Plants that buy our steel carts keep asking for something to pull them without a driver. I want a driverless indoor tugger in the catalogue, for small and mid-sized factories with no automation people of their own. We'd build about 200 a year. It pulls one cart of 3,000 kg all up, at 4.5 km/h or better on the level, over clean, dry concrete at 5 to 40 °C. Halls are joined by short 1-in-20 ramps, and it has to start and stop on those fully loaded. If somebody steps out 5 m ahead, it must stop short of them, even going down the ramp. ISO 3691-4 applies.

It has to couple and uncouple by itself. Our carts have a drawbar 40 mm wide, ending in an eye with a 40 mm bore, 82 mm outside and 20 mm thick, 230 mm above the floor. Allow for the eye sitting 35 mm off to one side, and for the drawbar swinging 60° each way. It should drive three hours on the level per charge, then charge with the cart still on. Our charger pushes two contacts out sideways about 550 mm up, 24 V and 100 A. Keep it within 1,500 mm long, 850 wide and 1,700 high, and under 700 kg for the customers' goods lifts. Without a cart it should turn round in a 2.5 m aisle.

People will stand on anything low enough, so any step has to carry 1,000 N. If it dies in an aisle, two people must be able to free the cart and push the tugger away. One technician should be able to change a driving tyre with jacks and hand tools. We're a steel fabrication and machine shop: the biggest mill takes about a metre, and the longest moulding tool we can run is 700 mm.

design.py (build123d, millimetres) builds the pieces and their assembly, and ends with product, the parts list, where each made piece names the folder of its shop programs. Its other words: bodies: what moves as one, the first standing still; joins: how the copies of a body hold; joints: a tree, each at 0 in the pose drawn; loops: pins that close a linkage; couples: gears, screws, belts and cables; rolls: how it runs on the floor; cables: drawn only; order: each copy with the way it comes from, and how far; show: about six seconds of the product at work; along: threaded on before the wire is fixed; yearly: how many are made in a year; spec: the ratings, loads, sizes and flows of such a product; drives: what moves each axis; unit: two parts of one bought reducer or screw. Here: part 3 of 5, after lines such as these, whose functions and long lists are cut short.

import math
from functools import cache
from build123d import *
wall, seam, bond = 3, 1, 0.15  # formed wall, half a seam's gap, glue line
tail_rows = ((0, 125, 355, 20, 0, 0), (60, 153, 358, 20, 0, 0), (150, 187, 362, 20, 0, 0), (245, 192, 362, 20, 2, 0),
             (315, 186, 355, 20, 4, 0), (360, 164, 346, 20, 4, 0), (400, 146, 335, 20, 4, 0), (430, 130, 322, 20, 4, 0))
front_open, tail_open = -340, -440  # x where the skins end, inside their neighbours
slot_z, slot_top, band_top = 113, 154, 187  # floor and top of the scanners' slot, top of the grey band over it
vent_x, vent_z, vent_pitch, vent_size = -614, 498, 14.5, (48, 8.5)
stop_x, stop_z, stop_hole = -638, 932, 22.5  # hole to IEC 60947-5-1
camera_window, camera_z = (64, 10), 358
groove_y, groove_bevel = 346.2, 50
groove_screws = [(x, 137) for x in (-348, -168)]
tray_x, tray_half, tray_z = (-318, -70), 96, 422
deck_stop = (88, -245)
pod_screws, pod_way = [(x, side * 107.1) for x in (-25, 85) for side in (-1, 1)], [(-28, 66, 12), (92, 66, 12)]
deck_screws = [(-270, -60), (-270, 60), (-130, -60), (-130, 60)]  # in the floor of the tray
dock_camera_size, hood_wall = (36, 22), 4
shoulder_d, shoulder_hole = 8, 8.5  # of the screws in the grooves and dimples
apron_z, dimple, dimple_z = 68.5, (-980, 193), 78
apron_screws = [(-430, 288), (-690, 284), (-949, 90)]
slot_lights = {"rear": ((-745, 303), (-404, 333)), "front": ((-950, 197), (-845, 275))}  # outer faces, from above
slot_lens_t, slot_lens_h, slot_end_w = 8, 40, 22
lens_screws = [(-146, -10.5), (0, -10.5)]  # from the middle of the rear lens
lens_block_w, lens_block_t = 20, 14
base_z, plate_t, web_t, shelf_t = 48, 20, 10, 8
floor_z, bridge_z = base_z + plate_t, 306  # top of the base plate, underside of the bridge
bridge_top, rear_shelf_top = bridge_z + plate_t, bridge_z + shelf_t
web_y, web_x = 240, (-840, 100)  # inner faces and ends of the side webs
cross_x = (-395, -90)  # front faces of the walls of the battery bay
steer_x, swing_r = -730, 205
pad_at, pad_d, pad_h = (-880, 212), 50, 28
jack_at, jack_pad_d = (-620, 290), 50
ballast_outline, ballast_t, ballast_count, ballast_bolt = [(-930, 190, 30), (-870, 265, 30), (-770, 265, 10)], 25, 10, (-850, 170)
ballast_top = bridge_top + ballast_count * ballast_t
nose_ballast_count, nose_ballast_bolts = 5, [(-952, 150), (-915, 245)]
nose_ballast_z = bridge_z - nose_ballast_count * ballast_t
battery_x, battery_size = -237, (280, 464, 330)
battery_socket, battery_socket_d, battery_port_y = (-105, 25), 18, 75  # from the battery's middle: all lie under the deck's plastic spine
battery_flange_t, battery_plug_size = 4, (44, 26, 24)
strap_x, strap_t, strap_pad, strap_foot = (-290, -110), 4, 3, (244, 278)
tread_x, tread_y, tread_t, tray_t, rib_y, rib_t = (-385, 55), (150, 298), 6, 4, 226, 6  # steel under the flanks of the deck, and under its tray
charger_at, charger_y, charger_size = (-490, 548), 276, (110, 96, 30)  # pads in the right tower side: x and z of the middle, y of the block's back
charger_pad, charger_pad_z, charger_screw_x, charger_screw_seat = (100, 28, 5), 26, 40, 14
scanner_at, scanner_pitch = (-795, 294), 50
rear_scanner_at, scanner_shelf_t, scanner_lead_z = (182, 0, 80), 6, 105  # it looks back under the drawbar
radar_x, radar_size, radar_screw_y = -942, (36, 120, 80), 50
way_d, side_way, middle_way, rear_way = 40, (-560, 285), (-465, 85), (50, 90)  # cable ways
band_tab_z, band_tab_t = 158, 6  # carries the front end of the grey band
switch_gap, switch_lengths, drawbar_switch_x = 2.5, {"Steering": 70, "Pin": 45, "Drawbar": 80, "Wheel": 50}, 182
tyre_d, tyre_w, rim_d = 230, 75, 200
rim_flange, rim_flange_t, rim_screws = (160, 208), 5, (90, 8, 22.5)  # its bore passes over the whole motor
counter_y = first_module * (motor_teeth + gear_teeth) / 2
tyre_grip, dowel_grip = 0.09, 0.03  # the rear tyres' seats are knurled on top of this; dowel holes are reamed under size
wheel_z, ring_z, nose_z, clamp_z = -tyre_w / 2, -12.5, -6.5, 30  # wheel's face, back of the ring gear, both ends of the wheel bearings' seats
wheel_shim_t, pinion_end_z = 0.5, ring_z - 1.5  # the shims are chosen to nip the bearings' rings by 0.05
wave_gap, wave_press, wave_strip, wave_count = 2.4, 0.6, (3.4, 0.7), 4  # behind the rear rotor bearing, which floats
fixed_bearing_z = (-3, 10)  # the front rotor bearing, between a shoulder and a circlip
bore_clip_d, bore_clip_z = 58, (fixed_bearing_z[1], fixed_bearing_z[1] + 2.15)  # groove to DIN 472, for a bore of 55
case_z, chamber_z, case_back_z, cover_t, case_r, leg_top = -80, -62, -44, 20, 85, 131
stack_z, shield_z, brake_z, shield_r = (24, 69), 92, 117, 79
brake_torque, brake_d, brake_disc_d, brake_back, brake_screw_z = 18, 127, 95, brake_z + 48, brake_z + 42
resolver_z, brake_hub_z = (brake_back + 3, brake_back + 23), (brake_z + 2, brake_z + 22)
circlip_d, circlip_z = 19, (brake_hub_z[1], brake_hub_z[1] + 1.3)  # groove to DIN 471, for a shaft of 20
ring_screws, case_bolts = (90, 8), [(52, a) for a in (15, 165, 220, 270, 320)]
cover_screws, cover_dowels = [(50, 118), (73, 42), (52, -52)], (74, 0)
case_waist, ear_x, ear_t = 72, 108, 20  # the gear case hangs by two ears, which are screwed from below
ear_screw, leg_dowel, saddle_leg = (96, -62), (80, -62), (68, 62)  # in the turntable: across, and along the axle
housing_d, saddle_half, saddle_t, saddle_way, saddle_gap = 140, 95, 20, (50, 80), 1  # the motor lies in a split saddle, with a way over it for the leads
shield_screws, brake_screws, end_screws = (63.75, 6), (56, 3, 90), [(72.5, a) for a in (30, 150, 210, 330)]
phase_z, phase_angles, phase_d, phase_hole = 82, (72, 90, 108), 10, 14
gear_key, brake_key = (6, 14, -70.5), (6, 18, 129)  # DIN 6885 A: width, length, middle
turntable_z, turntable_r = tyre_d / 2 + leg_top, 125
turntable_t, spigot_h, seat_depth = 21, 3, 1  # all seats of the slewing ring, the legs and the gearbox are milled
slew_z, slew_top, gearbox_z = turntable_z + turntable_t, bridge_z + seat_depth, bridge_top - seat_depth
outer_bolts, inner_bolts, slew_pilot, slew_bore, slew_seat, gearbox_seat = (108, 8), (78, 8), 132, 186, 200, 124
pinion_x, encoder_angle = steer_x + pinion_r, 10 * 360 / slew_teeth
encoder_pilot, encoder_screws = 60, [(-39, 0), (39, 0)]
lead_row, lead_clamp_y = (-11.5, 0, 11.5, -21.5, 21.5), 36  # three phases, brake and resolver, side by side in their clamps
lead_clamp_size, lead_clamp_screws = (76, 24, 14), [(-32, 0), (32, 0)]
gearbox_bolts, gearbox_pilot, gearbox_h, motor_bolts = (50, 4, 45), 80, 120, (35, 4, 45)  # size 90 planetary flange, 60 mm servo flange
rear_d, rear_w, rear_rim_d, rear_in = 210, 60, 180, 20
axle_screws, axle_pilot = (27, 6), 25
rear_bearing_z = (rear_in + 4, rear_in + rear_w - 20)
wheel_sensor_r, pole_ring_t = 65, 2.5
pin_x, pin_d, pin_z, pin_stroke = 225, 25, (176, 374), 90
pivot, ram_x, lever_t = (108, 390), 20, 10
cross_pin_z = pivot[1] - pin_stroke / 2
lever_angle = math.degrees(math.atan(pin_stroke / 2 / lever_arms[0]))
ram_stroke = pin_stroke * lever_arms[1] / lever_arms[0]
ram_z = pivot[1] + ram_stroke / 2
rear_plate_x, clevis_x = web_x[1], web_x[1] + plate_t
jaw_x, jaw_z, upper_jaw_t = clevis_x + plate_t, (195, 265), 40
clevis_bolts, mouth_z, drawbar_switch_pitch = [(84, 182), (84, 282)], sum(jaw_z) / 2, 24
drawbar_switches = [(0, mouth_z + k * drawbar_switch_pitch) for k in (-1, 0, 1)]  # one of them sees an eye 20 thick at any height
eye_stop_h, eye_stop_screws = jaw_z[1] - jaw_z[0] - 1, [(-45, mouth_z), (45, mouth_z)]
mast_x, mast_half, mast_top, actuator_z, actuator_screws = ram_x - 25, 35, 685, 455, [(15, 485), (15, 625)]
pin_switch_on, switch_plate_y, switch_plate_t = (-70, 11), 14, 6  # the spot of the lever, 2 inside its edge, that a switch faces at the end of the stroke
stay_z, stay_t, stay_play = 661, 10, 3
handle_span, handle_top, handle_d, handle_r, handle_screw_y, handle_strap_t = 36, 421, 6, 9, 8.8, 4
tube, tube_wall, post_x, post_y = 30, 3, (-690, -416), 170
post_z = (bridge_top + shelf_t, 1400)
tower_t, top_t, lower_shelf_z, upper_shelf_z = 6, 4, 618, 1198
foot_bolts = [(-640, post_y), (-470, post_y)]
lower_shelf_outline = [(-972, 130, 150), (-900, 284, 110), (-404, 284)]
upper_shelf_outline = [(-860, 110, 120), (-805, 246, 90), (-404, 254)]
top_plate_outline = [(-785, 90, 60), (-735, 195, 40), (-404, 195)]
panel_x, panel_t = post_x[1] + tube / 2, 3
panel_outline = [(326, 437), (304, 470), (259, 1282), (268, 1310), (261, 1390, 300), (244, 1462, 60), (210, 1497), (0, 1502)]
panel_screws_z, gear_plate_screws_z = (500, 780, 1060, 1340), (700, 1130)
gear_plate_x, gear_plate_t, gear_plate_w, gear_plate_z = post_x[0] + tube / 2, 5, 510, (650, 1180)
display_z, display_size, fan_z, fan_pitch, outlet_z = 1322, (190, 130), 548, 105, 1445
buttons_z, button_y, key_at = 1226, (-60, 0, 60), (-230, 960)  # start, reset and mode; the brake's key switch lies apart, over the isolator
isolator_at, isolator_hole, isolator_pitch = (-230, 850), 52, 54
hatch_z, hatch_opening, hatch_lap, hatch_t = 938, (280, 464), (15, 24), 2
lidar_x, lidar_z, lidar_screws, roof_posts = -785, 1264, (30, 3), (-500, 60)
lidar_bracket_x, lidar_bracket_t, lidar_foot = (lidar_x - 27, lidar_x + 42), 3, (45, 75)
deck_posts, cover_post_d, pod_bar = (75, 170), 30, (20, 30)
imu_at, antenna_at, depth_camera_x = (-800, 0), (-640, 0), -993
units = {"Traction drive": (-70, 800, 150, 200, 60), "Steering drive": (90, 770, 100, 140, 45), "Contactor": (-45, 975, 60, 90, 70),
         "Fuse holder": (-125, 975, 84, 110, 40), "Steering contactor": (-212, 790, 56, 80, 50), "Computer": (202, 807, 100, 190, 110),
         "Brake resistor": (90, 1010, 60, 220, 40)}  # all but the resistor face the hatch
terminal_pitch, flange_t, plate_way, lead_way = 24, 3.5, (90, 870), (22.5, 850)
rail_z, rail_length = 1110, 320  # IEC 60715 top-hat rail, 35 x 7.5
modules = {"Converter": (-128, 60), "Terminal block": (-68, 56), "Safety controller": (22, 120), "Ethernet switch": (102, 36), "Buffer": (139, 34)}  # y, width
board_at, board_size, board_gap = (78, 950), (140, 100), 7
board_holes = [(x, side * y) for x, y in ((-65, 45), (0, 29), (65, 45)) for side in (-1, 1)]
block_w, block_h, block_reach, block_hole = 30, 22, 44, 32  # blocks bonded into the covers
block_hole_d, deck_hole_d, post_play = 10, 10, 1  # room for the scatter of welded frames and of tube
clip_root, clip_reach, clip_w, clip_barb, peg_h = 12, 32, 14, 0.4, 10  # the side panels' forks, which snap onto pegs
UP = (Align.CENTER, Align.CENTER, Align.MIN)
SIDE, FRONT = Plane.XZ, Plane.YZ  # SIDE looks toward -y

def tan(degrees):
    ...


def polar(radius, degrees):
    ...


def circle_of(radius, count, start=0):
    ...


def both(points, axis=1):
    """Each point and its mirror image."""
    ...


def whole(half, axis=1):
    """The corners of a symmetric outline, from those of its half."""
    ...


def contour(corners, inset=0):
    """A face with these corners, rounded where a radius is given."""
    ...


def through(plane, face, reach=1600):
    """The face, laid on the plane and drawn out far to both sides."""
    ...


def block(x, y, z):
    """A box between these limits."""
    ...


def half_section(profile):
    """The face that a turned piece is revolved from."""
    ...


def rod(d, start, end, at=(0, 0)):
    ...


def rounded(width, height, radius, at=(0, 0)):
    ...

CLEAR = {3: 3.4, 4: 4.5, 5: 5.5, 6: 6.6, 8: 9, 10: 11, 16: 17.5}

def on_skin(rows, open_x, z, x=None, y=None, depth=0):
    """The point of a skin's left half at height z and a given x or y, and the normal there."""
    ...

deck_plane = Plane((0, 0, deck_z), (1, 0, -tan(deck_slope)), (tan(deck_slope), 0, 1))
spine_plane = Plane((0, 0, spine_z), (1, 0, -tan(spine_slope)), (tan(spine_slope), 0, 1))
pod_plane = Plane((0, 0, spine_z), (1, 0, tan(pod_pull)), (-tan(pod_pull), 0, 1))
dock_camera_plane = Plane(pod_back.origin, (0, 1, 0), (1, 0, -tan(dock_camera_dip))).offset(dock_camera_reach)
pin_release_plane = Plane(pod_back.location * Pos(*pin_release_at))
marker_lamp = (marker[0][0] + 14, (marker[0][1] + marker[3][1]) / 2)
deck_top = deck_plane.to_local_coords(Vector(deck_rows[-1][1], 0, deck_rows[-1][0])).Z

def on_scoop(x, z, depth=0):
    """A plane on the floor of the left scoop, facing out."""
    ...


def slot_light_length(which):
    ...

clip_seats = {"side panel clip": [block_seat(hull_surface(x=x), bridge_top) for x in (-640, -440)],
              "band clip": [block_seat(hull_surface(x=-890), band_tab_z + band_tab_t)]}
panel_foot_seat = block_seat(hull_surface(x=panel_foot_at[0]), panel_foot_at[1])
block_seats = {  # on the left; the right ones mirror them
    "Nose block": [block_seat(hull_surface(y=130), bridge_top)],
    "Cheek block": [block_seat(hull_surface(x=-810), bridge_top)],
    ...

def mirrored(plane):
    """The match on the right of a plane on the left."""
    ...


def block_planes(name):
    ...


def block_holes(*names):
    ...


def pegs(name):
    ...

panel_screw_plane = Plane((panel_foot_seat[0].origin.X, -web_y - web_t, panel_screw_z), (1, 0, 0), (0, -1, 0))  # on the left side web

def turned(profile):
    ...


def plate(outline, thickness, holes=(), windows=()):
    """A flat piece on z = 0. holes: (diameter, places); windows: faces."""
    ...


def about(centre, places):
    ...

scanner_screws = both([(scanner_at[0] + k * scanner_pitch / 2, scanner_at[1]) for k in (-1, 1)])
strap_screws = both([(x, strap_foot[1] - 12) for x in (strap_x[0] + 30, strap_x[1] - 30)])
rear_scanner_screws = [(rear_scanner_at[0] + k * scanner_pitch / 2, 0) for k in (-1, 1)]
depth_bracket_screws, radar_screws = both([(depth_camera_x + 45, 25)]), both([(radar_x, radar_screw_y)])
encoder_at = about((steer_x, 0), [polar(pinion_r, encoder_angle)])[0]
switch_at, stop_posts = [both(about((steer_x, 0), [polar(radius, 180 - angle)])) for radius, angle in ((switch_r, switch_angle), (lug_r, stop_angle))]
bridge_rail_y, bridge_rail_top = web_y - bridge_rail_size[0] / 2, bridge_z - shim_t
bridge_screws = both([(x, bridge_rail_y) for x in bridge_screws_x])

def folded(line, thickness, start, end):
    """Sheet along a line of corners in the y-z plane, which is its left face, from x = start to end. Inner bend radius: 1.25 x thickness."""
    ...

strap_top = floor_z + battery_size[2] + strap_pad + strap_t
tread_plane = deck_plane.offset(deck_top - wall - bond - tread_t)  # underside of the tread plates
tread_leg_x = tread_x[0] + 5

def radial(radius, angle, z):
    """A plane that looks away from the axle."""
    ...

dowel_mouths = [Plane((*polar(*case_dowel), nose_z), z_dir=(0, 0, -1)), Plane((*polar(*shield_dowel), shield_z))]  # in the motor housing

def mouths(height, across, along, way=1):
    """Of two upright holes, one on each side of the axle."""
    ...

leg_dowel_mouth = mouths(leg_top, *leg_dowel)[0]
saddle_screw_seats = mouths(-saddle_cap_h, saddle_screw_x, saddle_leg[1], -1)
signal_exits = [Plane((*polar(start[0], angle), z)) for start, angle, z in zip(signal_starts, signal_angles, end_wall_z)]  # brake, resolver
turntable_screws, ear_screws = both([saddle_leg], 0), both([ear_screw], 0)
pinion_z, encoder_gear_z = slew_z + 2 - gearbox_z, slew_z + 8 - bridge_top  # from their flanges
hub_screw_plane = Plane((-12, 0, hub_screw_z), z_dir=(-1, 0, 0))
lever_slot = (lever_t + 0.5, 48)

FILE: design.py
def make_pivot_lug():
    return plate(contour([(pivot[0] - 24, rear_shelf_top), (pivot[0] + 24, rear_shelf_top), (pivot[0] + 16, pivot[1] + 16, 14), (pivot[0] - 16, pivot[1] + 16, 14)]),
                 shelf_t, [(12 - dowel_grip, [pivot])])


def on_lever(angle, x, y):
    """Where a point of the lever lies, seen from the side, with the nose raised by this angle."""
    return about(pivot, [polar(math.hypot(x, y), angle + math.degrees(math.atan2(y, x)))])[0]


pin_switch_at = [on_lever(-way * lever_angle, pin_switch_on[0], way * pin_switch_on[1]) for way in (1, -1)]  # pin down, pin up


def make_switch_plate():
    """The lever's tail comes over a switch's middle only 4 before the pin is home."""
    x, top = pin_switch_at[0]
    return plate(contour([(x - 14, rear_shelf_top), (x + 20, rear_shelf_top), (x + 14, top + 14, 8), (x - 14, top + 14, 8)]), switch_plate_t, [(12, pin_switch_at)])


def make_actuator_mast():
    return plate(contour(whole([(mast_half, rear_shelf_top), (mast_half, mast_top, 10)], 0)), web_t, [(CLEAR[6], both(actuator_screws, 0))])


piston_z = actuator_z + 15 + ram_stroke

def make_actuator():
    with BuildPart() as case:
        extrude(Plane.XY.offset(actuator_z) * rounded(50, 50, 4), amount=200, dir=(0, 0, 1))
        add(rod(36, actuator_z + 80, actuator_z + 200, (0, -42)))  # motor
        add(block((-18, 18), (-42, 0), (actuator_z + 170, actuator_z + 200)))  # spur gears
        add(rod(20.2, actuator_z, piston_z), mode=Mode.SUBTRACT)
        add(rod(26.2, piston_z - ram_stroke, piston_z + 20), mode=Mode.SUBTRACT)
        with Locations(*[Plane((-25, y, z), z_dir=(1, 0, 0)) for y, z in both(actuator_screws, 0)]):
            Cylinder(6 / 2, 11, align=UP, mode=Mode.SUBTRACT)
    return case.part


def make_actuator_rod():
    with BuildPart() as ram:
        revolve(half_section([(0, ram_z - 11), (20, ram_z - 11, 1), (20, piston_z), (26, piston_z), (26, piston_z + 20), (0, piston_z + 20)]), Axis.Z)
        add(block((-20, 20), (-lever_slot[0] / 2, lever_slot[0] / 2), (ram_z - 20, ram_z + 20)), mode=Mode.SUBTRACT)
        with Locations(Plane((0, 0, ram_z), z_dir=(0, 1, 0))):
            Hole(8 / 2)
    return ram.part


def make_handle_strap():
    return plate(rounded(handle_span + 16, 26, 10), handle_strap_t, [(CLEAR[3], both([(0, handle_screw_y)])), (handle_d + 0.2, both([(handle_span / 2, 0)], 0))])


handle_h = handle_top - handle_d / 2 - pin_z[1]


def make_handle():
    """The actuator's brake locks the pin. While the button on the pod's back is held, a pull of 120 N on the handle drives the actuator back and frees the cart."""
    with BuildPart() as handle:
        with BuildLine(SIDE) as path:
            FilletPolyline((-handle_span / 2, 0), (-handle_span / 2, handle_h), (handle_span / 2, handle_h), (handle_span / 2, 0), radius=handle_r)
        with BuildSketch(), Locations((-handle_span / 2, 0)):
            Circle(handle_d / 2)
        sweep(path=path.wire())
    return handle.part


# ================================================================ Tower frame
def post(rivet_nuts_z):
    with BuildPart() as piece:
        with BuildSketch(Plane.XY.offset(post_z[0])):
            RectangleRounded(tube, tube, tube_wall + 1)
            RectangleRounded(tube - 2 * tube_wall, tube - 2 * tube_wall, 1, mode=Mode.SUBTRACT)
        extrude(amount=post_z[1] - post_z[0])
        with Locations(*[Plane((0, 0, z), z_dir=(1, 0, 0)) for z in rivet_nuts_z]):
            Cylinder(9 / 2, tube, align=UP, mode=Mode.SUBTRACT)
    return piece.part


def make_front_post():
    return post(gear_plate_screws_z)


def make_rear_post():
    return post(panel_screws_z)


def make_foot_plate():
    """Its front end is narrow, to clear the nut of the steering switch."""
    outline = whole([(post_x[0] - 19, 18, 3), (post_x[0], 18, 10), (post_x[0] + 20, 34, 10), (post_x[1] + 24, 34, 6)])
    return plate(contour(outline), shelf_t, [(CLEAR[10], [(x, 0) for x, _ in foot_bolts])])


def post_windows():
    """Each post is clamped into the inner corner of its window to be welded; the play lies on the outer sides."""
    half = (tube + post_play) / 2
    middles = both([(x + outward * post_play / 2, post_y + post_play / 2) for x, outward in zip(post_x, (-1, 1))])
    return [contour([(x + i * half, y + k * half) for i, k in ((-1, -1), (1, -1), (1, 1), (-1, 1))]) for x, y in middles]


imu_screws, lidar_bracket_screws = both([(imu_at[0], 24)]), both([(lidar_x, lidar_foot[1] - 10)])


def make_lower_shelf():
    """The harness is tied to the bar between its two large windows."""
    return plate(contour(whole(lower_shelf_outline)), tower_t, [(6, block_holes("Scoop block", "Lower fascia block")), (4, imu_screws)],
                 [*post_windows(), rounded(82, 280, 25, (-619, 0)), rounded(110, 280, 15, (-505, 0)), rounded(72, 160, 15, (steer_x, 0))])


charger_screws, charger_studs = both([(charger_screw_x, 0)], 0), both([(0, charger_pad_z)])


def make_charger_plate():
    """It hangs from the lower shelf, and takes the push of the charger's arm."""
    half, foot, top = charger_size[0] / 2 + 5, -charger_size[1] / 2 - 5, lower_shelf_z - charger_at[1]
    return plate(contour(whole([(half, foot, 8), (half, top)], 0)), tower_t, [(6, charger_screws), (28, charger_studs)])


def make_upper_shelf():
    return plate(contour(whole(upper_shelf_outline)), tower_t, [(6, block_holes("Upper scoop block", "Upper fascia block")), (5, lidar_bracket_screws)],
                 [*post_windows(), rounded(190, 260, 25, (-545, 0)), rounded(70, 160, 15, (-720, 0))])


def make_top_plate():
    return plate(contour(whole(top_plate_outline)), top_t, [(CLEAR[5], both([roof_posts])), (16, [antenna_at])])


lidar_foot_top = upper_shelf_z + tower_t + lidar_bracket_t
lidar_bracket_line = whole([(-lidar_foot[1], lidar_foot_top), (-lidar_foot[0], lidar_foot_top), (-lidar_foot[0], lidar_z)], 0)


def make_lidar_bracket():
    """It holds the lidar close behind its window, ahead of the posts and clear of shelf and top plate."""
    with BuildPart() as bracket:
        add(folded(lidar_bracket_line, lidar_bracket_t, *lidar_bracket_x))
        with Locations(*[(x, y, lidar_z) for x, y in about((lidar_x, 0), circle_of(*lidar_screws))], *[(x, y, lidar_foot_top) for x, y in lidar_bracket_screws]):
            Hole(CLEAR[5] / 2, lidar_bracket_t)
    return bracket.part


def unit_screws(name):
    """On the electrical plate, through the unit's flange."""
    y, z, width, height, _ = units[name]
    return [(y + i * (width / 2 - 7), z + k * (height / 2 - 6)) for i, k in (((-1, -1), (1, 1), (-1, 1), (1, -1)) if width >= 60 else ((-1, -1), (1, 1)))]


rail_screws = both([(rail_length / 2 - 6, rail_z)], 0)
board_screws, plate_clamp_screws = about(board_at, board_holes), about(lead_way, [screw[::-1] for screw in lead_clamp_screws])


def make_electrical_plate():
    return plate(rounded(gear_plate_w, gear_plate_z[1] - gear_plate_z[0], 6, (0, sum(gear_plate_z) / 2)), gear_plate_t,
                 [(CLEAR[6], both([(post_y, z) for z in gear_plate_screws_z], 0)), (4, [p for name in units for p in unit_screws(name)] + rail_screws + plate_clamp_screws),
                  (4.2, board_screws)], [rounded(90, 30, 14, plate_way), rounded(18, 52, 6, lead_way)])


display_screws = both([(display_size[0] / 2 + 8, display_z + k * (display_size[1] / 2 - 10)) for k in (-1, 1)], 0)
fan_screws, isolator_screws = [about(at, both(both([(pitch / 2, pitch / 2)]), 0)) for pitch, at in ((fan_pitch, (0, fan_z)), (isolator_pitch, isolator_at))]
fitting_screws = display_screws + fan_screws + isolator_screws
hatch_screws = about((0, hatch_z), both(both([(hatch_opening[0] / 2 - 20, (hatch_opening[1] + hatch_lap[1]) / 2)]), 0))


def make_back_panel():
    """The fan blows in at its foot, and the air leaves under the roof."""
    grille = [rounded(2 * math.sqrt(56 ** 2 - z * z), 6, 2.9, (0, fan_z + z)) for z in range(-48, 49, 12)]
    outlet = [rounded(110, 6, 2.9, (y, outlet_z + z)) for y in (-62, 62) for z in range(-30, 31, 12)]
    return plate(contour(whole(panel_outline, 0)), panel_t,
                 [(CLEAR[6], both([(post_y, z) for z in panel_screws_z], 0)), (CLEAR[4], fitting_screws), (stop_hole, [*[(y, buttons_z) for y in button_y], key_at]),
                  (isolator_hole, [isolator_at]), (6.4, hatch_screws)],
                 [rounded(*display_size, 4, (0, display_z)), rounded(*hatch_opening, 15, (0, hatch_z)), *grille, *outlet])


def make_service_hatch():
    """It opens on fuses, contactors, drives, computer and controls, and on the screws of both tower sides. No lead goes to it."""
    return plate(rounded(*[size + 2 * lap for size, lap in zip(hatch_opening, hatch_lap)], 15, (0, hatch_z)), hatch_t, [(CLEAR[5], hatch_screws)])


camera_bracket_t, camera_depth, camera_screws = 2, 25, both([(22.5, camera_z)], 0)
camera_bracket_line = [(0, camera_z + 12), (0, bridge_top), (32, bridge_top)]  # y points rearward from the camera's back


def make_camera_bracket():
    with BuildPart() as bracket:
        add(folded(camera_bracket_line[::-1], camera_bracket_t, -36, 36))
        with Locations(*[Plane((x, 0, z), z_dir=(0, 1, 0)) for x, z in camera_screws]):
            Cylinder(CLEAR[3] / 2, 10, mode=Mode.SUBTRACT)
        with Locations(*[(y, x - depth_camera_x - camera_depth, bridge_top) for x, y in depth_bracket_screws]):
            Cylinder(CLEAR[4] / 2, 10, mode=Mode.SUBTRACT)
    return bracket.part


def make_interface_board():
    return plate(rounded(*board_size, 3), 1.6, [(3.2, board_holes)])


def make_battery():
    length, width, height = battery_size
    with BuildPart() as battery:
        extrude(rounded(length, width, 8), amount=height, dir=(0, 0, 1))
        with Locations(*both([(*battery_socket, height)])):  # touch-proof sockets of the two poles
            add(block((-14, 14), (-14, 14), (0, battery_flange_t)))
            add(rod(battery_socket_d, battery_flange_t, 18))
        for y in (-battery_port_y, battery_port_y):  # CAN and charging sockets, both shrouded
            add(block((-length / 2 + 15, -length / 2 + 45), (y - 18, y + 18), (height, height + 20)))
        for y in (-width / 2, width / 2):  # grips
            add(block((-50, 50), (y - 15, y + 15), (height - 60, height - 30)), mode=Mode.SUBTRACT)
    return battery.part


def make_battery_plug():
    """Insulated all round; its lead leaves toward the tower."""
    length, width, height = battery_plug_size
    with BuildPart() as plug:
        extrude(rounded(length, width, 8, ((width - length) / 2, 0)), amount=height, dir=(0, 0, 1))
        add(rod(battery_socket_d, 0, 15), mode=Mode.SUBTRACT)
    return plug.part


def make_charging_block():
    """The tugger stops beside the charger with its train coupled, and the charger's sprung arm runs out onto the pads."""
    with BuildPart() as contacts:
        extrude(rounded(*charger_size[:2], 5), amount=charger_size[2], dir=(0, 0, 1))
        for at in charger_studs:
            extrude(Plane.XY.offset(charger_size[2]) * rounded(*charger_pad[:2], 4, at), amount=charger_pad[2], dir=(0, 0, 1))
            add(rod(16, -14, 0, at))
        with Locations(*charger_screws):
            Hole(CLEAR[6] / 2)
            add(rod(11, charger_screw_seat, charger_size[2]), mode=Mode.SUBTRACT)
    return contacts.part


def make_scanner():
    with BuildPart() as scanner:
        extrude(rounded(80, 80, 24), amount=slot_z - floor_z - 1, dir=(0, 0, 1))
        revolve(half_section([(0, 40), (72, 40), (72, 52), (68, 53), (78, 84), (78, 92, 2), (0, 92)]), Axis.Z)
        with Locations(*both([(scanner_pitch / 2, 0)], 0)):
            Cylinder(5 / 2, 13, align=UP, mode=Mode.SUBTRACT)
    return scanner.part


def make_radar():
    """It looks through the nose, at the floor between the fields of the two front scanners."""
    with BuildPart() as radar:
        extrude(rounded(*radar_size[:2], 6), amount=-radar_size[2], dir=(0, 0, 1))
        with Locations(*both([(0, radar_screw_y)])):
            Hole(5 / 2, 13)
    return radar.part


def make_lidar():
    with BuildPart() as lidar:
        revolve(half_section([(0, 0), (90, 0, 2), (90, 22), (84, 23), (84, 58), (88, 59), (88, 72, 4), (0, 72)]), Axis.Z)
        with Locations(*circle_of(*lidar_screws)):
            Cylinder(5 / 2, 10, align=UP, mode=Mode.SUBTRACT)
    return lidar.part


def make_depth_camera():
    with BuildPart() as camera:
        extrude(rounded(90, 25, 10), amount=camera_depth, dir=(0, 0, 1))
        with Locations(*[(x, 0, camera_depth) for x in (-25, 0, 25)]):
            Hole(4, 1)
        with Locations(*[(x, 0) for x, _ in camera_screws]):
            Cylinder(3 / 2, 6, align=UP, mode=Mode.SUBTRACT)
    return camera.part


def make_dock_camera():
    with BuildPart() as camera:
        extrude(rounded(dock_camera_size[0], dock_camera_size[0], 4), amount=-dock_camera_size[1], dir=(0, 0, 1))
        add(rod(15, 0, 3))
    return camera.part


def terminal_count(name):
    return (units[name][2] - 4) // terminal_pitch


def flanged_unit(name):
    """A box on a flange, with its fins and two rows of terminals."""
    y, z, width, height, depth = units[name]
    with BuildPart() as unit:
        extrude(rounded(width, height, 3), amount=flange_t, dir=(0, 0, 1))
        extrude(rounded(width, height - 24, 3), amount=depth, dir=(0, 0, 1))
        if width > 90:
            with Locations((0, 0, depth)), GridLocations(10, 0, width // 10 - 1, 1):
                Box(5, height - 70, 12, mode=Mode.SUBTRACT)
        with Locations((0, 0, depth)), GridLocations(terminal_pitch, height - 44, terminal_count(name), 2):
            Box(16, 14, 10, align=UP)
        with Locations(*about((-y, -z), unit_screws(name))):
            Hole(CLEAR[4] / 2)
    return unit.part


def make_rail():
    with BuildPart() as rail:
        add(through(FRONT, contour(whole([(13.5, 0), (13.5, 6.5), (17.5, 6.5), (17.5, 7.5), (12.5, 7.5), (12.5, 1)], 0)), rail_length / 2))
        with Locations(*[(y, 0) for y, _ in rail_screws]):
            Hole(CLEAR[4] / 2)
    return rail.part


def rail_module(name):
    width = modules[name][1]
    with BuildPart() as module:
        add(through(FRONT, contour(whole([(50, 4), (50, 70), (34, 70), (34, 100)], 0)), width / 2))
        add(block((-width, width), (-17.5, 17.5), (6.5, 7.5)), mode=Mode.SUBTRACT)
        add(block((-width, width), (-17, 17), (0, 7.5)), mode=Mode.SUBTRACT)
        with Locations(*both([(0, 20, 0)])):  # slits that make the two claws springy
            Box(width, 2, 28, align=UP, mode=Mode.SUBTRACT)
        with Locations(*both([(0, 16.5, 7.5)])):
            Box(width, 2, 20, align=UP, mode=Mode.SUBTRACT)
        with Locations((0, 0, 70)), GridLocations(8, 84, width // 8 - 1, 2):
            Hole(2, 5)
    return module.part


def make_display():
    with BuildPart() as display:
        extrude(rounded(display_size[0] + 30, display_size[1] + 14, 4), amount=-30, dir=(0, 0, 1))
        extrude(rounded(display_size[0] - 1, display_size[1] - 1, 4), amount=panel_t, dir=(0, 0, 1))
        with Locations(*about((0, -display_z), display_screws)):
            add(rod(4, -10, 0), mode=Mode.SUBTRACT)
    return display.part


def make_fan():
    with BuildPart() as fan:
        extrude(rounded(120, 120, 6), amount=-25, dir=(0, 0, 1))
        Hole(58)
        add(rod(44, -25, -3))
        with Locations((0, 0, -14)), PolarLocations(39, 7):
            Box(40, 22, 1.5, rotation=(35, 0, 0))
        with Locations(*about((0, -fan_z), fan_screws)):
            add(rod(4, -10, 0), mode=Mode.SUBTRACT)
    return fan.part


def make_isolator():
    with BuildPart() as switch:
        extrude(rounded(70, 70, 8), amount=-34, dir=(0, 0, 1))
        add(rod(isolator_hole - 1, 0, panel_t + 5))
        extrude(Plane.XY.offset(panel_t + 5) * rounded(12, 46, 5), amount=16, dir=(0, 0, 1))  # knob
        for at in both([(18, 0)], 0):  # shrouded studs
            add(rod(22, -48, -34, at))
        with Locations(*about([-v for v in isolator_at], isolator_screws)):
            add(rod(4, -10, 0), mode=Mode.SUBTRACT)
    return switch.part


def make_stop_button():
    with BuildPart() as button:
        revolve(half_section([(0, -15), (22, -15), (22, 0), (28, 0), (28, 5), (20, 6), (20, 10), (35, 12), (35, 22), (0, 24)]), Axis.Z)
        fillet(button.edges().filter_by_position(Axis.Z, 22, 22), 5)
    return button.part


def make_push_button():
    return turned([(0, -15), (22, -15), (22, 0), (29, 0), (29, 9, 1), (22, 9), (22, 11, 1), (0, 11)])


def make_key_switch():
    with BuildPart() as switch:
        revolve(half_section([(0, -15), (22, -15), (22, 0), (29, 0), (29, 9, 1), (18, 9), (18, 20, 1), (0, 20)]), Axis.Z)
        add(block((-1, 1), (-4, 4), (10, 20)), mode=Mode.SUBTRACT)
    return switch.part


def make_contact_block():
    with BuildPart() as contacts:
        add(rod(30, -14, 0))
        add(block((-15, 15), (-15, 15), (-42, -14)))
        add(rod(22, -13, 0), mode=Mode.SUBTRACT)
    return contacts.part


def make_speaker():
    with BuildPart() as speaker:
        extrude(Plane.XY.offset(-bond) * rounded(76, 50, 6), amount=-26, dir=(0, 0, 1))
        extrude(rounded(58, 40, 8), amount=-3, dir=(0, 0, 1), mode=Mode.SUBTRACT)
    return speaker.part


def make_imu():
    with BuildPart() as imu:
        extrude(rounded(40, 60, 4), amount=3, dir=(0, 0, 1))
        extrude(rounded(40, 36, 4), amount=20, dir=(0, 0, 1))
        with Locations(*about((-imu_at[0], 0), imu_screws)):
            Hole(CLEAR[4] / 2)
    return imu.part


def proximity_switch(d, length):
    """Its face is at z = 0, its lead at -length."""
    return turned([(0, 0), (d, 0, 0.5), (d, -length + 6), (d - 4, -length + 6), (d - 4, -length), (0, -length)])


def switch_nut(d):
    with BuildPart() as nut:
        with BuildSketch():
            RegularPolygon(17 / 2, 6, major_radius=False)
            Circle(d / 2, mode=Mode.SUBTRACT)
        extrude(amount=4)
    return nut.part


def light_strip(which):
    with BuildPart() as strip:
        Box(slot_light_length(which) - 10, 12, 3, align=(Align.CENTER, Align.CENTER, Align.MAX))
    return strip.part


def make_marker_lamp():
    return turned([(0, 0), (7.9, 0, 1), (7.9, -14), (0, -14)])


def make_antenna():
    return turned([(0, -14), (16, -14, 1), (16, 0), (70, 0), (70, 16, 6), (0, 16)])


def grommet(bore, hole, depth):
    return turned([(bore, -depth), (hole + 0.2, -depth, 0.5), (hole + 0.2, 0), (hole + 4, 0), (hole + 4, 2, 0.5), (bore, 2)])


def parallel_key(key):
    with BuildPart() as piece:
        with BuildSketch():
            SlotOverall(key[1], key[0])
        extrude(amount=key[0])
    return piece.part


def bearing_ring(ring, d, outside, width):
    middle = d + 0.32 * (outside - d)
    return turned([(d, 0, 0.3), (middle, 0), (middle, width), (d, width, 0.3)] if ring == "inner" else
                  [(middle + 0.6, 0), (outside, 0, 0.3), (outside, width, 0.3), (middle + 0.6, width)])


def make_set_screw():
    with BuildPart() as piece:
        revolve(half_section([(0, -5), (4, -5, 0.45), (4, 0), (0, 0)]), Axis.Z)
        with BuildSketch():
            RegularPolygon(1, 6, major_radius=False)
        extrude(amount=-2, mode=Mode.SUBTRACT)
    return piece.part


def dowel(d, length):
    return turned([(0, 0), (d, 0, d / 10), (d, length, d / 10), (0, length)])


def make_tapping_screw():
    with BuildPart() as piece:
        revolve(half_section([(0, -19), (0.7, -19), (3.5, -16), (3.5, 0), (6.6, 0), (6.6, 1.6), (4.5, 2.9), (0, 2.9)]), Axis.Z)
        with BuildSketch(Plane.XY.offset(2.9)):
            Rectangle(3.6, 0.9)
            Rectangle(0.9, 3.6)
        extrude(amount=-1.6, mode=Mode.SUBTRACT)
    return piece.part


def shoulder_screw(shoulder):
    """The shoulder seats on steel, so that the head holds the cover without crushing it."""
    with BuildPart() as piece:
        revolve(half_section([(0, -shoulder - 8), (6, -shoulder - 8, 0.6), (6, -shoulder), (shoulder_d, -shoulder), (shoulder_d, 0), (13, 0), (13, 3, 0.8), (0, 3)]), Axis.Z)
        with BuildSketch(Plane.XY.offset(3)):
            RegularPolygon(2, 6, major_radius=False)
        extrude(amount=-2.5, mode=Mode.SUBTRACT)
    return piece.part


@cache
def screw(name):
    standard, size = name.split(" M")
    d, length = map(int, size.split("x"))
    cap = {3: 5.5, 4: 7, 5: 8.5, 6: 10, 8: 13, 10: 16, 16: 24}[d]
    head, key = {"ISO4762": ([(d, 0), (cap, 0), (cap, d, d / 10), (0, d)], {3: 2.5, 4: 3, 5: 4, 6: 5, 8: 6, 10: 8, 16: 14}),
                 "ISO7380": ([(d, 0), (min(1.9 * d, 10.5), 0), (min(1.9 * d, 10.5), 0.1 * d), (1.4 * d, 0.4 * d), (0.85 * d, 0.55 * d), (0, 0.55 * d)], {3: 2, 4: 2.5, 5: 3, 6: 4}),
                 "WASHER": ([(d, 0), (3 * d, 0), (3 * d, 1.6), (cap, 1.6), (cap, d + 1.6, d / 10), (0, d + 1.6)], {6: 5}),
                 "ISO10642": ([(d, -0.62 * d), (2.24 * d, 0), (0, 0)], {6: 4, 10: 6})}[standard]
    with BuildPart() as piece:
        revolve(half_section([(0, -length), (d, -length, 0.1 * d), *head]), Axis.Z)
        with BuildSketch(Plane.XY.offset(head[-1][1])):
            RegularPolygon(key[d] / 2, 6, major_radius=False)
        extrude(amount=-0.4 * d, mode=Mode.SUBTRACT)
    return piece.part


# ================================================================ Where each copy sits. Of a pair, the left one comes first.
HERE, FLIP, QUARTER_TURN = Location(), Rot(180, 0, 0), Rot(0, 0, 90)
FORE, AFT, LEFT, RIGHT, ABOVE = (-1, 0, 0), (1, 0, 0), (0, -1, 0), (0, 1, 0), (0, 0, 1)


def on(base, points, z, turn=HERE):
    return [base * Pos(*point, z) * turn for point in points]


def pair(left):
    """A plane on the left side, and its match on the right."""
    return [left.location, mirrored(left).location]


def across(y, thickness):
    """Two upright plates whose inner faces are y from the middle."""
    return [SIDE.offset(y).location, SIDE.offset(-y - thickness).location]


def slot_light_plane(which):
    start, end = [Vector(x, -y, slot_z + bond + slot_lens_h / 2) for x, y in slot_lights[which]]
    return Plane((start + end) / 2, end - start, (end - start).cross(Vector(ABOVE))).offset(-slot_lens_t)


def on_lens(which, x=0, y=0, z=0):
    """A place on the inner face of a left slot lens, and its match on the right."""
    return pair(Plane(slot_light_plane(which).location * Pos(x, y, z)))


axle = Plane((steer_x, 0, tyre_d / 2), FORE, RIGHT).location
counter = axle * Pos(0, counter_y) * QUARTER_TURN
rotor_axis = axle * QUARTER_TURN
steer_axis, pinion_axis, encoder_axis = Pos(steer_x, 0), Pos(pinion_x, 0, gearbox_z), Pos(*encoder_at, bridge_top)
rear_axles = [Plane((0, side * web_y, rear_d / 2), AFT, (0, side, 0)).location for side in (-1, 1)]
wheel_sensor_seats = pair(Plane((0, -web_y, rear_d / 2 + wheel_sensor_r), AFT, LEFT))
lever_plane = Plane((pivot[0], lever_t / 2, pivot[1]), (1, 0, -tan(lever_angle)), LEFT)
mast_front = FRONT.offset(mast_x - web_t).location
gear_plate_front, gear_plate_back = FRONT.offset(gear_plate_x).location, FRONT.offset(gear_plate_x + gear_plate_t).location
back_panel = FRONT.offset(panel_x).location
top_plate_top = post_z[1] + top_t
stop_planes = [*pair(on_scoop(stop_x, stop_z)), deck_plane.location * Pos(*deck_stop, deck_top)]
marker_lamp_plane = Plane(on_skin(tail_rows, tail_open, marker_lamp[1], x=marker_lamp[0], depth=0.5)[0], AFT, LEFT)
camera_back = Plane((depth_camera_x + camera_depth, 0, 0), LEFT, ABOVE).location
plate_screws, panel_screws = [both([(post_y, z) for z in heights], 0) for heights in (gear_plate_screws_z, panel_screws_z)]
rear_units = [name for name in units if name != "Brake resistor"]
charger_seat = Plane((charger_at[0], charger_y, charger_at[1]), FORE, RIGHT).location
lead_clamps = [steer_axis * Pos(0, lead_clamp_y, slew_z + spigot_h), gear_plate_back * Pos(*lead_way) * QUARTER_TURN]

places = {
    # Chassis
    "Base plate": [Pos(0, 0, base_z)],
    "Side web": across(web_y, web_t),
    "Cross web": [FRONT.offset(x).location for x in cross_x],
    "Rear plate": [FRONT.offset(rear_plate_x).location],
    "Jack pad": on(HERE, both([jack_at]), base_z - shelf_t),
    "Bridge rail": on(HERE, both([(0, bridge_rail_y)]), bridge_rail_top),
    "Bridge shim": on(HERE, bridge_screws, bridge_rail_top),
    "Bridge": [Pos(0, 0, bridge_z)],
    "Bridge screw": on(HERE, bridge_screws, bridge_top),
    "Rear shelf": [Pos(0, 0, bridge_z)],
    "Quarter tab": [Pos(x, 0, floor_z) * side for x, _ in groove_screws for side in across(groove_y - wall - shelf_t, shelf_t)],
    "Band tab": [Pos(0, 0, band_tab_z + band_tab_t) * FLIP, Pos(0, 0, band_tab_z)],
    "Stop post": on(HERE, stop_posts, turntable_z + 4),
    "Stop post screw": on(HERE, stop_posts, bridge_top),
    "Pivot lug": across(lever_t / 2 + 0.5, shelf_t),
    "Actuator mast": [mast_front],
    "Switch plate": across(switch_plate_y, switch_plate_t)[1:],
    "Scanner shelf": [Pos(0, 0, rear_scanner_at[2] - scanner_shelf_t)],
    "Way grommet": [*on(HERE, [middle_way, *both([side_way])], bridge_top), *on(HERE, both([rear_way]), rear_shelf_top)],
    "Anti-tip pad": on(HERE, both([pad_at]), base_z - pad_h),
    "Pad screw": on(HERE, both([pad_at]), floor_z),
    "Ballast plate": [Pos(0, 0, bridge_top + k * ballast_t) for k in range(ballast_count)],
    "Ballast bolt": on(HERE, both([ballast_bolt]), ballast_top),
    "Nose ballast plate": [Pos(0, 0, bridge_z - k * ballast_t) * side for k in range(nose_ballast_count) for side in (FLIP, Pos(0, 0, -ballast_t))],
    "Nose ballast bolt": on(HERE, both(nose_ballast_bolts), nose_ballast_z, FLIP),
    "Battery": [Pos(battery_x, 0, floor_z)],
    "Battery plug": on(Pos(battery_x, 0, floor_z), both([battery_socket]), battery_size[2] + battery_flange_t),
    "Battery strap": [HERE],
    "Deck stud": on(HERE, deck_screws, strap_top),
    "Tray plate": [Pos(0, 0, tray_z - wall - bond - tray_t)],
    "Tread rib": across(rib_y, rib_t),
    "Tread leg": [Plane((tread_leg_x + rib_t, 0, 0), LEFT, FORE).location, FRONT.offset(tread_leg_x).location],
    "Tread plate": [tread_plane.offset(tread_t).location * FLIP, tread_plane.location],
    "Strap pad": on(HERE, both([(sum(strap_x) / 2, 150)]), floor_z + battery_size[2] - 0.6),
    "Strap screw": on(HERE, strap_screws, rear_shelf_top + strap_t),
    # Traction unit
    **{name: [axle] for name in ("Motor housing", "Stator", "Rotor", "Gear case", "Gear cover", "End shield", "End cover", "Brake", "V-ring", "Drive hub", "Bearing ring",
                                "Drive tyre", "Motor saddle", "Saddle cap")},
    "Rotor shaft": [rotor_axis],
    "Brake disc": [rotor_axis],
    "Ring gear": [rotor_axis],
    "Countershaft": [counter],
    "Counter gear": [counter],
    "Rim screw": on(axle, circle_of(*rim_screws), rim_flange_t - wheel_z),
    "Bore circlip": [axle * Pos(0, 0, bore_clip_z[0])],
    "Lip seal": [axle * Pos(0, 0, ring_z)],
    "Inner wheel shim": [axle * Pos(0, 0, clamp_z - wheel_shim_t)],
    "Outer wheel shim": [axle * Pos(0, 0, clamp_z - wheel_shim_t)],
    "Wave spring": [axle * Pos(0, 0, shield_z + 12 - wave_press)],
    "Housing dowel": [axle * mouth.offset(-10).location for mouth in dowel_mouths],
    "Shim": [counter * Pos(0, 0, case_z)],
    "Gear key": [counter * Plane((22 / 2 - 3.5, 0, gear_key[2]), ABOVE, AFT).location],
    "Brake key": [rotor_axis * Plane((20 / 2 - 3.5, 0, brake_key[2]), ABOVE, AFT).location],
    "Circlip": [rotor_axis * Pos(0, 0, circlip_z[0] + 0.05)],
    "Resolver rotor": [axle * Pos(0, 0, resolver_z[0])],
    "Resolver stator": [axle * Pos(0, 0, resolver_z[0])],
    "Phase socket": [axle * radial(housing_d / 2, angle, phase_z).location for angle in phase_angles],
    "Signal socket": [axle * plane.location for plane in signal_exits],
    "Ring screw": on(axle, circle_of(*ring_screws), -wheel_z),
    "Case bolt": on(axle, [polar(*b) for b in case_bolts], case_z + 16, FLIP),
    "Cover dowel": on(axle, both([cover_dowels], 0), case_z - 8),
    "Cover screw": on(axle, both(cover_screws, 0), case_z - cover_t, FLIP),
    "Shield screw": on(axle, circle_of(*shield_screws), brake_z - 7),
    "Brake screw": on(axle, circle_of(*brake_screws), brake_screw_z),
    "End cover screw": on(axle, [polar(*s) for s in end_screws], brake_z + 5),
    # Steering
    "Turntable": [steer_axis * Pos(0, 0, turntable_z)],
    "Leg screw": on(steer_axis, turntable_screws, slew_z),
    "Leg dowel": [axle * leg_dowel_mouth.offset(-10).location],
    "Ear screw": [axle * seat.location for seat in mouths(leg_top - ear_t, *ear_screw, -1)],

    "Saddle screw": [axle * seat.location for seat in saddle_screw_seats],
    "Lead clamp": lead_clamps,
    "Lead clamp screw": [place for clamp in lead_clamps for place in on(clamp, lead_clamp_screws, lead_clamp_size[2])],
    "Slewing outer ring": [steer_axis * Pos(0, 0, slew_z)],
    "Slewing inner ring": [steer_axis * Pos(0, 0, slew_z)],
    "Outer ring screw": on(steer_axis, circle_of(*outer_bolts), slew_z + 23),
    "Inner ring screw": on(steer_axis, circle_of(*inner_bolts), bridge_top),
    **{name: [pinion_axis] for name in ("Gearbox", "Gearbox output", "Gearbox input")},
    "Hub screw": [pinion_axis * hub_screw_plane.location],
    "Gearbox screw": on(pinion_axis, circle_of(*gearbox_bolts), 10),
    "Steering pinion": [pinion_axis * Pos(0, 0, pinion_z)],
    "End washer": [pinion_axis * Pos(0, 0, pinion_z - 4)],
    "Pinion screw": [pinion_axis * Pos(0, 0, pinion_z - 4) * FLIP],
    "Steering motor": [pinion_axis * Pos(0, 0, gearbox_h)],
    "Steering rotor": [pinion_axis * Pos(0, 0, gearbox_h)],
    "Motor screw": on(pinion_axis, circle_of(*motor_bolts), gearbox_h + 7),
    "Steering encoder": [encoder_axis],
    "Encoder gear": [encoder_axis * Rot(0, 0, encoder_angle)],
    "Encoder screw": on(encoder_axis, encoder_screws, 6),
    "Steering switch": on(HERE, switch_at, slew_z + switch_gap, FLIP),
    "Steering switch nut": on(HERE, switch_at, bridge_top),
    # Rear wheels
    **{name: rear_axles for name in ("Stub axle", "Rear hub", "Bearing spacer")},
    "Rear tyre": [a * Pos(0, 0, rear_in) for a in rear_axles],
    "Locknut": [a * Pos(0, 0, rear_bearing_z[1] + 16) for a in rear_axles],
    "Axle screw": [a * Pos(x, y, rear_in) for x, y in circle_of(*axle_screws) for a in rear_axles],
    "Pole ring": [a * Pos(0, 0, rear_bearing_z[0] - bond - pole_ring_t) for a in rear_axles],
    "Wheel sensor": [seat * Pos(0, 0, rear_in) for seat in wheel_sensor_seats],
    "Wheel sensor nut": [seat * FLIP for seat in wheel_sensor_seats],
    # Hitch
    "Clevis plate": [FRONT.offset(clevis_x).location],
    "Lower jaw": [Pos(0, 0, jaw_z[0] - plate_t)],
    "Upper jaw": [Pos(0, 0, jaw_z[1])],
    "Eye stop": [Pos(0, 0, jaw_z[0])],
    "Eye stop screw": on(FRONT.location, eye_stop_screws, clevis_x, FLIP),
    "Pin bush": [Pos(pin_x, 0, jaw_z[1])],
    "Clevis bolt": on(FRONT.location, both(clevis_bolts, 0), jaw_x),
    "Drawbar switch": on(FRONT.location, drawbar_switches, drawbar_switch_x),
    "Drawbar switch nut": on(FRONT.location, drawbar_switches, clevis_x, FLIP),
    "Hitch pin": [Pos(pin_x, 0)],
    "Cross pin": on(SIDE.location, [(pin_x, cross_pin_z)], -12),
    "Roller": on(SIDE.location, [(pin_x, cross_pin_z)], -lever_t / 2),
    "Handle strap": [Pos(pin_x, 0, pin_z[1])],
    "Handle": [Pos(pin_x, 0, pin_z[1])],
    "Handle screw": on(HERE, both([(pin_x, handle_screw_y)]), pin_z[1] + handle_strap_t),
    "Lever": [lever_plane.location],
    "Lever bush": [lever_plane.location],
    "Pivot pin": on(SIDE.location, [pivot], -14),
    "Actuator": [Pos(ram_x, 0)],
    "Actuator rod": [Pos(ram_x, 0)],
    "Rod pin": on(SIDE.location, [(ram_x, ram_z)], -10),
    "Actuator screw": on(mast_front, both(actuator_screws, 0), 0, FLIP),
    "Pin switch": on(SIDE.location, pin_switch_at, -lever_t / 2 - 2),
    "Pin switch nut": on(SIDE.location, pin_switch_at, -switch_plate_y - switch_plate_t, FLIP),
    # Tower frame and electrics
    "Foot plate": on(HERE, both([(0, post_y)]), bridge_top),
    "Foot bolt": on(HERE, both(foot_bolts), post_z[0]),
    "Front post": on(HERE, both([(post_x[0], post_y)]), 0),
    "Rear post": on(HERE, both([(post_x[1], post_y)]), 0),
    "Lower shelf": [Pos(0, 0, lower_shelf_z)],
    "Upper shelf": [Pos(0, 0, upper_shelf_z)],
    "Top plate": [Pos(0, 0, post_z[1])],
    "Charger plate": [charger_seat * Pos(0, 0, -tower_t)],
    "Charging block": [charger_seat],
    "Charging block screw": on(charger_seat, charger_screws, charger_screw_seat),
    "Front rivet nut": on(gear_plate_front, plate_screws, 0),
    "Rear rivet nut": on(back_panel, panel_screws, 0),
    "Electrical plate": [gear_plate_front],
    "Plate screw": on(gear_plate_back, plate_screws, 0),
    **{name: on(gear_plate_back, [units[name][:2]], 0) for name in rear_units},
    "Unit screw": on(gear_plate_back, [p for name in rear_units for p in unit_screws(name)], flange_t),
    "Brake resistor": on(gear_plate_front, [units["Brake resistor"][:2]], 0, FLIP),
    "Resistor screw": on(gear_plate_front, unit_screws("Brake resistor"), -flange_t, FLIP),
    "Rail": on(gear_plate_back, [(0, rail_z)], 0),
    "Rail screw": on(gear_plate_back, rail_screws, 1),
    **{name: on(gear_plate_back, [(y, rail_z)], 0) for name, (y, _) in modules.items()},
    "Standoff": on(gear_plate_front, board_screws, 0),
    "Interface board": on(gear_plate_back, [board_at], board_gap),
    "Board screw": on(gear_plate_back, board_screws, board_gap + 1.6),
    "Back panel": [back_panel],
    "Panel screw": on(back_panel, panel_screws, panel_t),
    "Hatch nut": on(back_panel, hatch_screws, 0, FLIP),
    "Service hatch": [back_panel * Pos(0, 0, panel_t)],
    "Hatch screw": on(back_panel, hatch_screws, panel_t + hatch_t),
    "Display": on(back_panel, [(0, display_z)], 0),
    "Fan": on(back_panel, [(0, fan_z)], 0),
    "Isolator": on(back_panel, [isolator_at], 0),
    "Fitting screw": on(back_panel, fitting_screws, panel_t),
    "Push button": [*on(back_panel, [(y, buttons_z) for y in button_y], panel_t), pin_release_plane.location],
    "Button contacts": [*on(back_panel, [(y, buttons_z) for y in button_y], 0), pin_release_plane.offset(-wall).location],
    "Key switch": on(back_panel, [key_at], panel_t),
    "Key contacts": on(back_panel, [key_at], 0),
    "Stop button": stop_planes,
    "Stop contacts": [plane * Pos(0, 0, -wall) for plane in stop_planes],
    # Sensors
    "Scanner": on(HERE, both([scanner_at]), floor_z),
    "Scanner screw": on(HERE, scanner_screws, base_z, FLIP),
    "Rear scanner": [Pos(*rear_scanner_at)],
    "Rear scanner screw": on(HERE, rear_scanner_screws, rear_scanner_at[2] - scanner_shelf_t, FLIP),
    "Radar": [Pos(radar_x, 0, bridge_z)],
    "Radar screw": on(HERE, radar_screws, bridge_top),
    "Lidar bracket": [HERE],
    "Lidar bracket screw": on(HERE, lidar_bracket_screws, lidar_foot_top),
    "Lidar": [Pos(lidar_x, 0, lidar_z)],
    "Lidar screw": on(Pos(lidar_x, 0), circle_of(*lidar_screws), lidar_z - lidar_bracket_t, FLIP),
    "Antenna": [Pos(*antenna_at, top_plate_top)],
    "IMU": [Pos(*imu_at, lower_shelf_z + tower_t)],
    "IMU screw": on(HERE, imu_screws, lower_shelf_z + tower_t + 3),
    "Camera bracket": [camera_back],
    "Depth camera": [Plane((depth_camera_x + camera_depth, 0, camera_z), RIGHT, FORE).location],
    "Camera screw": on(FRONT.location, camera_screws, depth_camera_x + camera_depth + camera_bracket_t),
    "Bracket screw": on(HERE, depth_bracket_screws, bridge_top + camera_bracket_t),
    "Dock camera": [dock_camera_plane.location],
    "Camera hood": [dock_camera_plane.location],
    "Speaker": pair(on_scoop(vent_x, vent_z, wall)),
    # Covers and lights
    **{name: [HERE] for name in ("Safety edge", "Apron", "Nose", "Fascia", "Lidar window", "Brow lens", "Brow strip", "Cap", "Roof", "Left tower side",
                                 "Right tower side", "Left side panel", "Right side panel", "Left quarter", "Right quarter", "Left marker", "Right marker", "Tail cover")},
    "Deck": [deck_plane.location],
    "Tall spacer": on(HERE, both(apron_screws), floor_z),
    "Apron screw": on(HERE, both(apron_screws), slot_z),
    "Dimple screw": on(HERE, both([dimple]), dimple_z),
    "Front slot lens": on_lens("front"),
    "Rear slot lens": [on_lens("rear")[0], on_lens("rear", z=slot_lens_t)[1] * FLIP],
    "Front light strip": on_lens("front", y=8, z=-bond),
    "Rear light strip": on_lens("rear", y=8, z=-bond),
    "Slot end": on_lens("rear", slot_light_length("rear") / 2 + seam + slot_end_w / 2),
    "Lens block": [side for at in lens_screws for side in on_lens("rear", *at, -lens_block_t)],
    "Lens screw": [side for at in lens_screws for side in on_lens("rear", *at, slot_lens_t)],
    "Marker lamp": pair(marker_lamp_plane),
    "Groove screw": [side for x, z in groove_screws for side in pair(Plane((x, -groove_y, z), AFT, LEFT))],
    "Deck screw": on(HERE, deck_screws, tray_z),
    "Deck post": on(HERE, both([deck_posts]), rear_shelf_top),
    "Pod": [pod_plane.location],
    "Pod stay": [Pos(0, 0, stay_z)],
    "Pod bar": on(spine_plane.location, [(0, y) for _, y in pod_screws[:2]], 0),
    "Pod insert": on(spine_plane.location, pod_screws, 0, FLIP),
    "Pod screw": on(spine_plane.location, pod_screws, -wall, FLIP),
    "Roof post": on(HERE, both([roof_posts]), top_plate_top),
    "Roof insert": on(HERE, both([roof_posts]), top_plate_top, FLIP),
    "Roof screw": on(HERE, both([roof_posts]), post_z[1], FLIP),
    **{f"{hand} {name}": [pair(seat)[side] for seat, _ in seats] for name, seats in clip_seats.items() for side, hand in enumerate(("Left", "Right"))},
    "Panel peg": [place for name, seats in clip_seats.items() for place in on(HERE, pegs(name), seats[0][0].origin.Z + peg_h)],
    "Side panel foot": pair(panel_foot_seat[0]),
    "Side panel screw": pair(panel_screw_plane.offset(8)),
    **{name: [plane.location for plane in block_planes(name)] for name in block_seats},
    **{name + " screw": [plane.location * Pos(-block_hole, 0, 8) for plane in block_planes(name)] for name in block_seats}}

bearings = {  # type, bore, outside, width, places
    "Wheel bearing": ("deep groove ball bearing 61826-2RS, 130 x 165 x 18", 130, 165, 18, [axle * Pos(0, 0, nose_z + k * 18) for k in range(2)]),
    "Front rotor bearing": ("deep groove ball bearing 6006-2RS, 30 x 55 x 13", 30, 55, 13, [axle * Pos(0, 0, fixed_bearing_z[0])]),
    "Rear rotor bearing": ("BEARING 6205", 25, 52, 15, [axle * Pos(0, 0, shield_z - 3)]),
    # The overhung pinion puts 3650 N on its bearing at rated torque and 7300 N at the peak: C is 32500 N, C0 27000 N, and L10 36000 h.
    "Pinion bearing": ("cylindrical roller bearing NUP 205 E, 25 x 52 x 15", 25, 52, 15, [counter * Pos(0, 0, chamber_z)]),
    "Cover bearing": ("BEARING 6204", 20, 47, 14, [counter * Pos(0, 0, case_z - 14)]),
    **{name: ("deep groove ball bearing 6206-2RS, 30 x 62 x 16", 30, 62, 16, [a * Pos(0, 0, z) for a in rear_axles])
       for name, z in zip(("Inboard bearing", "Outboard bearing"), rear_bearing_z)}}
places.update({f"{name} {ring}": row[-1] for name, row in bearings.items() for ring in ("inner", "outer")})

screws = {  # all that go into metal get medium threadlocker
    "ISO4762 M3x6": ["Board screw", "Camera screw"], "ISO4762 M3x10": ["Handle screw"], "ISO4762 M4x8": ["Unit screw", "Resistor screw", "IMU screw"],
    "ISO4762 M4x12": ["End cover screw", "Bracket screw"], "ISO4762 M4x20": ["Lead clamp screw"], "ISO4762 M5x10": ["Pod screw", "Lidar bracket screw"],
    "ISO4762 M5x12": ["Lidar screw", "Roof screw"], "ISO4762 M5x16": ["Motor screw", "Rear scanner screw"], "ISO4762 M5x30": ["Scanner screw", "Radar screw"],
    "ISO4762 M5x60": ["Ring screw"], "ISO4762 M6x55": ["Brake screw"],
    "ISO4762 M6x16": ["Pinion screw", "Plate screw"], "ISO4762 M6x20": ["Actuator screw", "Charging block screw", "Encoder screw"],
    "WASHER M6x12": ["Deck screw"], "WASHER M6x16": ["Side panel screw", *[name + " screw" for name in block_seats]], "WASHER M6x60": ["Apron screw"],
    "ISO4762 M6x25": ["Gearbox screw", "Rim screw"], "ISO4762 M6x30": ["Cover screw", "Shield screw"],
    "ISO4762 M8x12": ["Strap screw"], "ISO4762 M8x35": ["Inner ring screw"], "ISO4762 M8x40": ["Outer ring screw"], "ISO4762 M8x70": ["Case bolt"],
    "ISO4762 M10x25": ["Foot bolt"], "ISO4762 M10x40": ["Pad screw", "Bridge screw", "Ear screw"], "ISO4762 M10x70": ["Saddle screw"],
    "ISO4762 M10x140": ["Nose ballast bolt"], "ISO4762 M16x40": ["Clevis bolt"], "ISO4762 M16x280": ["Ballast bolt"],
    "ISO7380 M4x6": ["Rail screw"], "ISO7380 M4x10": ["Fitting screw"], "ISO7380 M5x10": ["Hatch screw"], "ISO7380 M6x16": ["Panel screw"],
    "ISO10642 M6x20": ["Axle screw"], "ISO10642 M6x40": ["Eye stop screw"], "ISO10642 M10x40": ["Leg screw", "Stop post screw"]}
shoulders = {"Groove screw": wall, "Dimple screw": dimple_z - floor_z, "Panel peg": peg_h}
screw_size = {name: size for size, names in screws.items() for name in names}


def copies(name, piece):
    return [place * piece for place in places[name]]


def screw_copies(name):
    return copies(name, screw(screw_size[name]))


def ring_copies(name):
    bearing, ring = name.rsplit(" ", 1)
    return copies(name, bearing_ring(ring, *bearings[bearing][1:4]))


# ================================================================ What each piece is
STEEL, BLACK, WHITE, GREY, BLUE = "mild steel S235", "#26282b paint", "white paint", "#868d91 paint", "#40b0ff plastic"
chassis_pieces = ["Base plate", "Side web", "Cross web", "Rear plate", "Bridge rail", "Jack pad", "Rear shelf", "Quarter tab", "Band tab", "Pivot lug", "Actuator mast",
                  "Switch plate", "Scanner shelf"]
tower_pieces = ["Foot plate", "Front post", "Rear post", "Lower shelf", "Upper shelf", "Top plate", "Charger plate"]
